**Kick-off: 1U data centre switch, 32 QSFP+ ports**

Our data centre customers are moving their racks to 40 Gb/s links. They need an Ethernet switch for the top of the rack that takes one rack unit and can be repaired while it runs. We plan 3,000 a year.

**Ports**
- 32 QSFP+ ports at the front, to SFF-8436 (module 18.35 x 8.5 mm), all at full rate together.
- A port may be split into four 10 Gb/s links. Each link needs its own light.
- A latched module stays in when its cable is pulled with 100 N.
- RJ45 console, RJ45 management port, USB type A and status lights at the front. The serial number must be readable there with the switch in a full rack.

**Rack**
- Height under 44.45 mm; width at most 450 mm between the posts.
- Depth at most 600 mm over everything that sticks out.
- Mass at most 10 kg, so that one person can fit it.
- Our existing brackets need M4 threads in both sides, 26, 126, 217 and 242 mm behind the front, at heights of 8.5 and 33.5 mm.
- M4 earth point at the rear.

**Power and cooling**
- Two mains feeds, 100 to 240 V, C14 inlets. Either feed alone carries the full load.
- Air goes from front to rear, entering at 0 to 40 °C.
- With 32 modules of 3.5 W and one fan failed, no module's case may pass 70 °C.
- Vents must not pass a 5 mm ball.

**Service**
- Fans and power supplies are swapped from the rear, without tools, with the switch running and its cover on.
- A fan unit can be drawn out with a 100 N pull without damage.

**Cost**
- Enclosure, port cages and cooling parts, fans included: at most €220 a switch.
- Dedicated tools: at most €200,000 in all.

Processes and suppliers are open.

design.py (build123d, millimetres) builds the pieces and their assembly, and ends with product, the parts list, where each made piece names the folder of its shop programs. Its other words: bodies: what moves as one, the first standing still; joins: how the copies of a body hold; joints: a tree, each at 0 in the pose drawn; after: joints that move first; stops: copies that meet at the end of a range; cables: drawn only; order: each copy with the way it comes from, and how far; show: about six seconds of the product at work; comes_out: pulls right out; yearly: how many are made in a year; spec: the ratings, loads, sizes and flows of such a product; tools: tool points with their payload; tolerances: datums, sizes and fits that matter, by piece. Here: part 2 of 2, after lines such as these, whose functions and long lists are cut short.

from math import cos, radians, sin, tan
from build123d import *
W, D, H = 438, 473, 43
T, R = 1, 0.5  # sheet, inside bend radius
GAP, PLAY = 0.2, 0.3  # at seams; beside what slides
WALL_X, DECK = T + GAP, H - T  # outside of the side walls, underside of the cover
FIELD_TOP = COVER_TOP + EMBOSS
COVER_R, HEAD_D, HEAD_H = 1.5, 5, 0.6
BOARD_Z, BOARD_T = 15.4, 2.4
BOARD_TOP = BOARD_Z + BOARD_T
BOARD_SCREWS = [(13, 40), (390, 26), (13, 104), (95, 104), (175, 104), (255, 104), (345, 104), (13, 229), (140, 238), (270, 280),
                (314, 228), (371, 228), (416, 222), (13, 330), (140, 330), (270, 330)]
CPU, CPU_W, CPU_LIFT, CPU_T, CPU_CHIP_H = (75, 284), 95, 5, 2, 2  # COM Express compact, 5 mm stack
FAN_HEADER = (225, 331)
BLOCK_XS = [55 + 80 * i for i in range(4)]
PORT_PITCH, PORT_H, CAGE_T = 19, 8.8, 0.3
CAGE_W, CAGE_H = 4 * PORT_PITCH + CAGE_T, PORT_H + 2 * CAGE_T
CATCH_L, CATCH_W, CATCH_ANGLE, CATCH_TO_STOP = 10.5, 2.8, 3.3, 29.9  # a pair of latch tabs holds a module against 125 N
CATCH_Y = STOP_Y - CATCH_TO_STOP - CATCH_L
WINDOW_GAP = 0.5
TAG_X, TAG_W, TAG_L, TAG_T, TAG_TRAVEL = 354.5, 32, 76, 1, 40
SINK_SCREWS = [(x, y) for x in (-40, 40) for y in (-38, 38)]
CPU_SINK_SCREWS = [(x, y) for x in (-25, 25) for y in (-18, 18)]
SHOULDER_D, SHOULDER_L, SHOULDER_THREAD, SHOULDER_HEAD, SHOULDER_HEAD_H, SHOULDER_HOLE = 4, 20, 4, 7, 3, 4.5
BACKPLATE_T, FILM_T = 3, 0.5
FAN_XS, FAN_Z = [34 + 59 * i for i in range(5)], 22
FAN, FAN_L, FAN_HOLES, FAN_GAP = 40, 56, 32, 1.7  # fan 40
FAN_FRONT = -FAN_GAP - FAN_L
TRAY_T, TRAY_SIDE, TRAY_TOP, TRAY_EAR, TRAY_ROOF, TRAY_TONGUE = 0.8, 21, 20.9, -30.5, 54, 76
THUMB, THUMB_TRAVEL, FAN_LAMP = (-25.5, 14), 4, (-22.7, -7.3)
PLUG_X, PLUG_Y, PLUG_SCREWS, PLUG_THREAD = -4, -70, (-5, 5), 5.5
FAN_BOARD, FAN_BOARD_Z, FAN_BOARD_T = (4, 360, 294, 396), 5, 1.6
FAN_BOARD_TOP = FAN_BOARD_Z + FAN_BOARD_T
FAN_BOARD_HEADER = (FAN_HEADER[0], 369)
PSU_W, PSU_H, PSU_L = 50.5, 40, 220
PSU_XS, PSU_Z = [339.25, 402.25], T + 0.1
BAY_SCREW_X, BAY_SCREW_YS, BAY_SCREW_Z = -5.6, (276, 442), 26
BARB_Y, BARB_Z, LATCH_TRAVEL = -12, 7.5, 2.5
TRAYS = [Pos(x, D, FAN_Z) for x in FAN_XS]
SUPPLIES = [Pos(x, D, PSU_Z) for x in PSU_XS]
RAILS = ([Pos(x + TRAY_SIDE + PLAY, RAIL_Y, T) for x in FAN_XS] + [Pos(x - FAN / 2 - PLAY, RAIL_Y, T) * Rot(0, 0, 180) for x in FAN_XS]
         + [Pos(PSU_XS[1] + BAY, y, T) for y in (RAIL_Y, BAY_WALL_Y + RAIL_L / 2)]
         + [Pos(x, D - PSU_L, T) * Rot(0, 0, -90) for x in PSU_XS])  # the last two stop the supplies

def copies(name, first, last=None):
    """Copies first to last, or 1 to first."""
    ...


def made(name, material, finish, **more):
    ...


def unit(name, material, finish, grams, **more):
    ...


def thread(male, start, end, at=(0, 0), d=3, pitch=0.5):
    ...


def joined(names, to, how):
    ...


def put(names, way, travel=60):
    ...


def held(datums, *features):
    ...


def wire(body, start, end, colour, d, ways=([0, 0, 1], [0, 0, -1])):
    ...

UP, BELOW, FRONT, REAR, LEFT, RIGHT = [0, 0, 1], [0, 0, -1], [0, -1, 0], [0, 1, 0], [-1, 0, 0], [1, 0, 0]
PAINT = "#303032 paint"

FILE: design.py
FAN_UNIT = "twin-rotor fan 40 x 56 12 V 12 W 28 CFM"
SUPPLY_UNIT = "hot-swap power supply 100-240 V to 12 V 400 W, fused, with fan, C14 inlet and sprung latch"
CAPTIVE_UNIT = "captive panel screw M3, press-in"
FANS, PSUS = range(1, len(TRAYS) + 1), range(1, len(SUPPLIES) + 1)
UNDONE = 360 * THUMB_TRAVEL / 0.5

SWAPPED = 4


def cage_steps(i):
    top, under = (UP, BELOW) if i <= 4 else (BELOW, UP)
    return [put(copies("Port connector", 4 * i - 3, 4 * i), top),
            {"group": f"cage {i}", "steps": [{"put": [f"Cage hood-{i}"]}, put([f"Shield spring-{2 * i - 1}"], top), put(copies("Cage partition", 3 * i - 2, 3 * i), under),
                                             put([f"Cage floor-{i}"], under), put([f"Shield spring-{2 * i}"], under)]},
            put([f"@cage {i}"], top)]


def plug_screws(i):
    return copies("Flat screw", 18 + 2 * i, 19 + 2 * i)


def tray_steps(i):
    return [{"group": f"tray {i}", "steps": [
        {"put": [f"Fan tray-{i}"]}, put([f"Fan handle-{i}"], REAR),
        {"put": copies("Handle screw", 2 * i - 1, 2 * i), "path": [[0, -10, 0], [-70, 0, 0]]}, put([f"Fan-{i}", f"Fan rotor-{i}"], LEFT),
        put(copies("Fan screw", 4 * i - 3, 4 * i), FRONT), put([f"Fan plug-{i}"], UP), put(plug_screws(i), BELOW),
        put([f"Thumb screw ferrule-{i}", f"Thumb screw-{i}"], REAR)]},
        put([f"@tray {i}"], REAR, 140)]


product = {
    "name": "1U data centre switch, 32 QSFP+ ports",
    "yearly": 3000,
    "pieces": {
        # the DC01 sheet is electro-galvanised (DC01+ZE), so that masked faces don't rust
        **made("Base", "steel DC01", PAINT), **made("Cover", "steel DC01", PAINT), **made("Front panel", "steel DC01", PAINT),
        **made("Ledge", "steel DC01", PAINT), **made("Sill", "steel DC01", PAINT), **made("Bay wall", "steel DC01", PAINT),
        **made("Guide rail", "steel DC01", PAINT), **made("Tag", "PC-ABS V0", "black plastic"),
        # the main board has some 16 layers; only its supply and management copper is laid, on four, and no data pair
        **made("Main board", "FR4", "green plastic"), **made("Fan board", "FR4", "green plastic"),
        **made("Cage hood", "nickel silver", "nickel"), **made("Cage floor", "nickel silver", "nickel"),
        **made("Cage partition", "nickel silver", "nickel silver", set=True),
        **made("Shield spring", "phosphor bronze", "nickel", flexible=True),
        **made("Upper light pipe", "PC", "clear", set=True), **made("Lower light pipe", "PC", "clear", set=True),
        **made("Fan light pipe", "PC", "clear", set=True),
        **made("Chip heat sink", "aluminium 6063-T6", "aluminium"), **made("Processor heat sink", "aluminium 6063-T6", "aluminium"),
        **made("Backplate", "mild steel S235", "zinc steel"), **made("Insulator", "PC V0", "black plastic"),
        # the pad's silicone is ceramic filled, 3 W/mK
        **made("Thermal pad", "silicone", "grey rubber"), **made("Sink spring", "spring steel", "steel"),
        **made("Baffle", "PC V0", "black plastic"), **made("Short baffle", "PC V0", "black plastic"), **made("Floor baffle", "PC V0", "black plastic"),
        **made("Fan tray", "steel DC01", PAINT), **made("Fan handle", "mild steel S235", PAINT),
        "Fan": unit(FAN_UNIT, "PBT-GF30", "black plastic", 70),
        "Fan rotor": unit(FAN_UNIT, "PBT-GF30", "dark grey plastic", 20),
        "Fan plug": unit("blind-mate plug, 4 contacts, floating nose, two M3 inserts", "PA6-GF30", "black plastic", 3,
                         threads=[thread(False, 0, PLUG_THREAD, (x, 0)) for x in PLUG_SCREWS]),
        "Fan socket": unit("blind-mate socket, 4 contacts, right angle", "PA6-GF30", "black plastic", 2),
        "Thumb screw ferrule": unit(CAPTIVE_UNIT, "stainless steel 303", "stainless steel", 1),
        "Thumb screw": unit(CAPTIVE_UNIT, "stainless steel 303", "stainless steel", 2, threads=[thread(True, 0, -3)]),
        "Power supply": unit(SUPPLY_UNIT, "galvanised steel DX51D", "zinc steel", 750, inside="black plastic"),
        "Supply inlet": unit(SUPPLY_UNIT, "PA6-GF30 V0", "black plastic", 10),
        "Supply latch": unit(SUPPLY_UNIT, "stainless spring steel 301", "#c0281e plastic", 2, flexible=True),
        "Supply socket": unit("card-edge power socket 12 V 40 A, right angle", "PBT-GF30", "black plastic", 10),
        "Port connector": unit("QSFP+ connector, 38 contacts", "PPS-GF40", "black plastic", 2),
        "Twin jack": unit("shielded RJ45 jack 1 x 2, magnetics in the management port only", "nickel silver", "nickel silver", 10, inside="black plastic"),
        "USB socket": unit("USB type A socket, upright", "stainless steel 304", "stainless steel", 3, inside="black plastic"),
        "Status lamps": unit("five-LED right-angle indicator, green 2 V 10 mA", "PC", "green plastic", 2),
        "Switch chip": unit("Ethernet switch chip 1.28 Tb/s, BGA 55 x 55, 100 W", "copper", "nickel", 40),
        "Regulator": unit("step-down regulator module 20 A, LGA 15 x 15", "bakelite", "black plastic", 2),
        "Processor module": unit("COM Express compact x86 module with memory and flash, 12 V 20 W", "FR4", "green plastic", 90,
                                 threads=[thread(False, CPU_T + CPU_CHIP_H, -1, at) for at in CPU_SINK_SCREWS]),
        "Processor socket": unit("COM Express connector, 5 mm stack", "PPS-GF40", "white plastic", 3),
        "Shoulder screw": unit("shoulder screw 4 x 20, M3", "stainless steel 303", "stainless steel", 3, threads=[thread(True, 0, -SHOULDER_THREAD)]),
        # the thin head that chassis screws have, not that of ISO 7046
        "Flat screw": unit("undercut countersunk screw M3x5, head 5, thread lock", "bolt steel 23MnB4", "blackened steel", 0.3, threads=[thread(True, -HEAD_H, -5)]),
        "Tag pin": unit("self-clinching keyhole pin 4.2", "stainless steel 303", "stainless steel", 0.6),
        "Tie mount": unit("self-clinching cable tie mount", "sintered steel", "blackened steel", 0.7),
        "Earth washer": unit("toothed washer DIN 6798 M4", "spring steel", "zinc steel", 0.2),
        # board and handle screws carry a locking patch
        "Pan screw": {"bought": "ISO7045 M3x6"}, "Earth screw": {"bought": "ISO7045 M4x6"},
        "Handle screw": {"bought": "ISO7380 M2.5x6"}, "Module screw": {"bought": "ISO7380 M2.5x6"}, "Fan screw": {"bought": "TAPPING 3.9x9.5"},
        "Cover nut": {"bought": "STANDOFF M3x4"}, "Rear nut": {"bought": "CLINCH M3"},
        "Bracket nut": {"bought": "CLINCH M4"}, "Earth nut": {"bought": "CLINCH M4"},
        "Tall standoff": {"bought": f"STANDOFF M3x{BOARD_Z}"}, "Short standoff": {"bought": f"STANDOFF M3x{FAN_BOARD_Z}"},
        "Module standoff": unit("solder-in spacer M2.5 x 5, tinned", "brass C360", "nickel", 0.8, threads=[thread(False, CPU_LIFT, 0, d=2.5, pitch=0.45)]),
    },
    "bodies": {
        "chassis": ["Base-1"], "tag": ["Tag-1"],
        **{f"tray {i}": [f"{name}-{i}" for name in ("Fan tray", "Fan handle", "Fan", "Fan plug", "Thumb screw ferrule")]
           + copies("Handle screw", 2 * i - 1, 2 * i) + copies("Fan screw", 4 * i - 3, 4 * i) + plug_screws(i) for i in FANS},
        **{f"rotor {i}": [f"Fan rotor-{i}"] for i in FANS}, **{f"thumb screw {i}": [f"Thumb screw-{i}"] for i in FANS},
        **{f"supply {i}": [f"Power supply-{i}", f"Supply inlet-{i}"] for i in PSUS}, **{f"latch {i}": [f"Supply latch-{i}"] for i in PSUS},
    },

    "joins": [
        # the chassis is spot welded, the cages' floors and shield springs laser welded
        *joined(["Front panel-1", "Sill-1", *copies("Bay wall", 2), *copies("Guide rail", len(RAILS))], "Base-1", "weld"),
        *joined(["Ledge-1", "Sill-1"], "Front panel-1", "weld"),
        *joined(copies("Cover nut", 8) + copies("Cover nut", 13, 17) + copies("Rear nut", 5) + copies("Bracket nut", 16) + ["Earth nut-1", "Tie mount-1"]
                + copies("Tall standoff", len(BOARD_SCREWS)) + copies("Short standoff", 8) + copies("Tag pin", 2), "Base-1", "press"),
        *joined(copies("Cover nut", 9, 10), "Ledge-1", "press"), ["Rear nut-6", "Bay wall-1", "press"],
        *joined(copies("Cover nut", 11, 12) + ["Rear nut-7"], "Bay wall-2", "press"),
        *[[f"Cage partition-{k + 1}", f"Cage hood-{k // 3 + 1}", "stake"] for k in range(24)],
        *[[f"Cage floor-{i}", f"Cage hood-{i}", "weld"] for i in range(1, 9)],
        *[[f"Shield spring-{k + 1}", f"{('Cage hood', 'Cage floor')[k % 2]}-{k // 2 + 1}", "weld"] for k in range(16)],
        *joined(copies("Cage hood", 8) + copies("Cage partition", 24) + copies("Port connector", 32) + copies("Supply socket", 2) + copies("Regulator", 8)
                + copies("Module standoff", 4) + ["Status lamps-1", "Twin jack-1", "USB socket-1", "Switch chip-1", "Processor socket-1"], "Main board-1", "solder"),
        *joined(copies("Upper light pipe", 4) + copies("Lower light pipe", 4), "Main board-1", "stake"),
        # films and pad are self-adhesive, the insulator on both faces
        *joined(["Baffle-1", "Short baffle-1", "Insulator-1"], "Main board-1", "glue"), ["Insulator-1", "Backplate-1", "glue"],
        ["Floor baffle-1", "Base-1", "glue"], ["Thermal pad-1", "Chip heat sink-1", "glue"],
        *joined(copies("Fan socket", 5), "Fan board-1", "solder"), *joined(copies("Fan light pipe", 5), "Fan board-1", "stake"),
        *[[f"Thumb screw ferrule-{i}", f"Fan tray-{i}", "press"] for i in FANS],
    ],
    "joints": [
        {"name": "tag", "type": "slide", "on": "chassis", "moves": "tag", "at": [TAG_X, 0, T], "axis": FRONT, "range": [0, TAG_TRAVEL]},
        *[joint for i, x in zip(FANS, FAN_XS) for joint in (
            {"name": f"tray {i}", "type": "slide", "on": "chassis", "moves": f"tray {i}", "at": [x, D, FAN_Z], "axis": REAR, "range": [0, 90],
             "comes_out": True, "after": {f"thumb screw {i}": UNDONE}},
            {"name": f"thumb screw {i}", "type": "screw", "on": f"tray {i}" if i == SWAPPED else "chassis", "moves": f"thumb screw {i}",
             "at": [x + THUMB[0], D, FAN_Z + THUMB[1]], "axis": REAR, "pitch": 0.5, "range": [0, UNDONE], "comes_out": True},
            {"name": f"rotor {i}", "type": "hinge", "on": f"tray {i}", "moves": f"rotor {i}", "at": [x, D - FAN_GAP - FAN_L / 2, FAN_Z], "axis": REAR})],
        *[joint for i, x in zip(PSUS, PSU_XS) for joint in (
            {"name": f"supply {i}", "type": "slide", "on": "chassis", "moves": f"supply {i}", "at": [x, D, PSU_Z + PSU_H / 2], "axis": REAR,
             "range": [0, PSU_L + 15], "comes_out": True, "after": {f"latch {i}": LATCH_TRAVEL}},
            {"name": f"latch {i}", "type": "slide", "on": f"supply {i}", "moves": f"latch {i}", "at": [x - PSU_W / 2, D + BARB_Y, PSU_Z + BARB_Z],
             "axis": RIGHT, "range": [0, LATCH_TRAVEL]})],
    ],
    "stops": [{"joint": "tag", "at": 0, "between": ["Tag-1", "Tag pin-1"]}, {"joint": "tag", "at": TAG_TRAVEL, "between": ["Tag-1", "Tag pin-2"]},
              *[{"joint": f"tray {i}", "at": 0, "between": [f"Fan tray-{i}", "Base-1"]} for i in FANS],
              *[{"joint": f"supply {i}", "at": 0, "between": [f"Power supply-{i}", f"Guide rail-{12 + i}"]} for i in PSUS]],
    "cables": [
        *[wire("chassis", [FAN_HEADER[0] + dx, FAN_HEADER[1] + dy, BOARD_TOP + 10], [FAN_BOARD_HEADER[0] + dx, FAN_BOARD_HEADER[1] + dy, FAN_BOARD_TOP + 10], colour, 1.6)
          for dy, pole, bus in ((1.5, "black", "orange"), (-1.5, "red", "blue")) for dx, colour in ((-4.5, pole), (-1.5, pole), (1.5, pole), (4.5, bus))],
        *[wire(f"tray {i}", [x + PLUG_X + dx, D + FAN_FRONT + 1, FAN_Z - 16], [x + PLUG_X + dx, D + PLUG_Y + 4, FAN_Z - 14], colour, 1, (FRONT, FRONT))
          for i, x in zip(FANS, FAN_XS) for dx, colour in ((-3, "black"), (-1, "red"), (1, "yellow"), (3, "blue"))],
    ],
    "order": [
        {"put": ["Base-1"]},
        # clinch parts go in before the welds, while the press can reach them; only the tag's pins follow the tag
        {"put": copies("Rear nut", 5) + ["Earth nut-1"], "path": [[0, -20, 0], [8, 0, 0], [0, 0, 60]]}, put(["Tie mount-1"], REAR),
        {"put": copies("Bracket nut", 8), "path": [[15, 0, 0], [0, 0, 60]]}, {"put": copies("Bracket nut", 9, 16), "path": [[-10, 0, 0], [0, 0, 60]]},
        put(copies("Cover nut", 8) + copies("Cover nut", 13, 17), UP), put(copies("Tall standoff", len(BOARD_SCREWS)) + copies("Short standoff", 8), BELOW),
        {"put": copies("Guide rail", 10), "path": [[0, -15, 0], [8, 0, 0], [0, 0, 60]]},
        {"group": "wall 1", "steps": [{"put": ["Bay wall-1"]}, {"put": ["Rear nut-6"], "path": [[0, -5, 0], [-20, 0, 0]]}]},
        {"group": "wall 2", "steps": [{"put": ["Bay wall-2"]}, {"put": ["Rear nut-7"], "path": [[0, -5, 0], [-20, 0, 0]]}, put(copies("Cover nut", 11, 12), UP)]},
        put(["@wall 1"], UP), put(["Flat screw-18"], REAR), put(["@wall 2"], UP), put(["Flat screw-19"], REAR),
        {"put": copies("Guide rail", 11, 12), "path": [[-10, 0, 0], [0, 0, 60]]}, put(copies("Guide rail", 13, 14), UP), put(["Sill-1"], FRONT),
        {"group": "front", "steps": [{"put": ["Ledge-1"]}, put(copies("Cover nut", 9, 10), UP), put(["Front panel-1"], FRONT)]}, put(["@front"], FRONT),
        put(["Tag-1"], FRONT, 90), {"put": copies("Tag pin", 2), "path": [[0, 0, 10], [0, 15, 0], [0, 0, 50]]}, put(["Floor baffle-1"], UP),
        {"group": "main board", "steps": [
            {"put": ["Main board-1"]}, put(copies("Regulator", 8), UP),
            put(["Switch chip-1", "Status lamps-1", "Twin jack-1", "USB socket-1", "Processor socket-1", *copies("Supply socket", 2), *copies("Module standoff", 4)], UP),
            *[step for i in range(1, 9) for step in cage_steps(i)],
            put(copies("Lower light pipe", 4), BELOW), put(copies("Upper light pipe", 4), UP),
            put(["Insulator-1"], BELOW), put(["Backplate-1"], BELOW), put(["Thermal pad-1"], UP), put(["Chip heat sink-1"], UP),
            put(copies("Sink spring", 4), UP), put(copies("Shoulder screw", 4), UP)]},
        {"put": ["@main board"], "path": [[0, 6, 0], [0, 0, 2], [0, 18, 0], [5.8, 0, 0], [0, 0, 60]]},
        {"group": "fan board", "steps": [{"put": ["Fan board-1"]}, put(copies("Fan socket", 5), UP), put(copies("Fan light pipe", 5), UP)]},
        {"put": ["@fan board"], "path": [[0, -16, 0], [0, 0, 5], [7, 0, 0], [0, 0, 60]]},
        put(["Processor module-1"], UP), put(["Processor heat sink-1"], UP), put(copies("Pan screw", 28) + copies("Module screw", 4), UP), put(["Baffle-1", "Short baffle-1"], UP),
        put(["Cover-1"], UP), put(copies("Flat screw", 17), UP),
        *[step for i in FANS for step in tray_steps(i)],
        *[put([f"Power supply-{i}", f"Supply inlet-{i}", f"Supply latch-{i}"], REAR, 290) for i in PSUS],
        put(["Earth washer-1"], REAR), put(["Earth screw-1"], REAR),
    ],
    "show": [{"light": True, "seconds": 0.5}, {"move": {f"rotor {i}": 1080 for i in FANS}, "seconds": 1, "steady": True},
             {"move": {"tag": TAG_TRAVEL, f"thumb screw {SWAPPED}": UNDONE, "latch 2": LATCH_TRAVEL}, "seconds": 1},
             {"move": {f"tray {SWAPPED}": 90, "supply 2": 160}, "seconds": 1.5}, {"move": {f"tray {SWAPPED}": 0, "supply 2": 0}, "seconds": 1.5},
             {"move": {"tag": 0, f"thumb screw {SWAPPED}": 0, "latch 2": 0}, "seconds": 1}],
    "tolerances": {
        "Base": held([[W / 2, 200, T], [W / 2 - 45, D, 25], [WALL_X, 180, 20]], *[{"at": [x, y, T / 2], "size": [0, 0.08], "position": 0.2} for x, y in BOARD_SCREWS]),
        "Front panel": held([[400, 0, 20], [400, 6, 0], [GAP, 6, 20]], {"at": [BLOCK_XS[0], T / 2, BOARD_TOP + CAGE_H + WINDOW_GAP], "place": 0.15}),
        "Bay wall": held([[BAY_SCREW_X, 350, T], [0, 350, 20], [BAY_SCREW_X, D - T, BAY_SCREW_Z + 4]], {"at": [-T / 2, D + BARB_Y + 2 * PLAY, PSU_Z + BARB_Z], "place": 0.2}),
        "Fan tray": held([[THUMB[0], 0, 0], [0, -30, -TRAY_TOP], [TRAY_SIDE, -30, 0]], {"at": [0, -30, TRAY_TOP], "place": 0.2},
                         {"at": [THUMB[0], TRAY_T / 2, THUMB[1]], "size": [0, 0.08], "position": 0.2}),
        "Cage hood": held([[5, 5, CAGE_H - CAGE_T], [CAGE_T - CAGE_W / 2, 2, 4]], {"at": [CAGE_W / 2 - CAGE_T, 2, 4], "place": 0.25}),
        "Backplate": held([[0, 35, BACKPLATE_T]], *[{"at": [x, y, BACKPLATE_T / 2], "position": 0.2} for x, y in SINK_SCREWS]),
    },
    "spec": {
        "size": [W, None, FIELD_TOP], "grams": 8500, "watts": 350,
        "loads": [{"on": "Cage hood-1", "newtons": 125, "way": FRONT, "at": [BLOCK_XS[0] + 2 * PORT_PITCH, CATCH_Y + CATCH_L, BOARD_TOP + CAGE_H / 2]}],
        "mates": [["Cage hood-1", "QSFP cage"], ["Twin jack-1", "RJ45 jack"], ["Supply inlet-1", "C14"], ["Fan tray-1", "fan 40 seat"], ["Fan-1", "fan 40"]],
        "swap": {"pull": REAR, "grip": f"Fan handle-{SWAPPED}", "release": f"thumb screw {SWAPPED}", "tools": False, "undo": [f"Thumb screw-{SWAPPED}"]},
        "air": {"in": FRONT, "watts": 325, "rise": 15},
    },
}
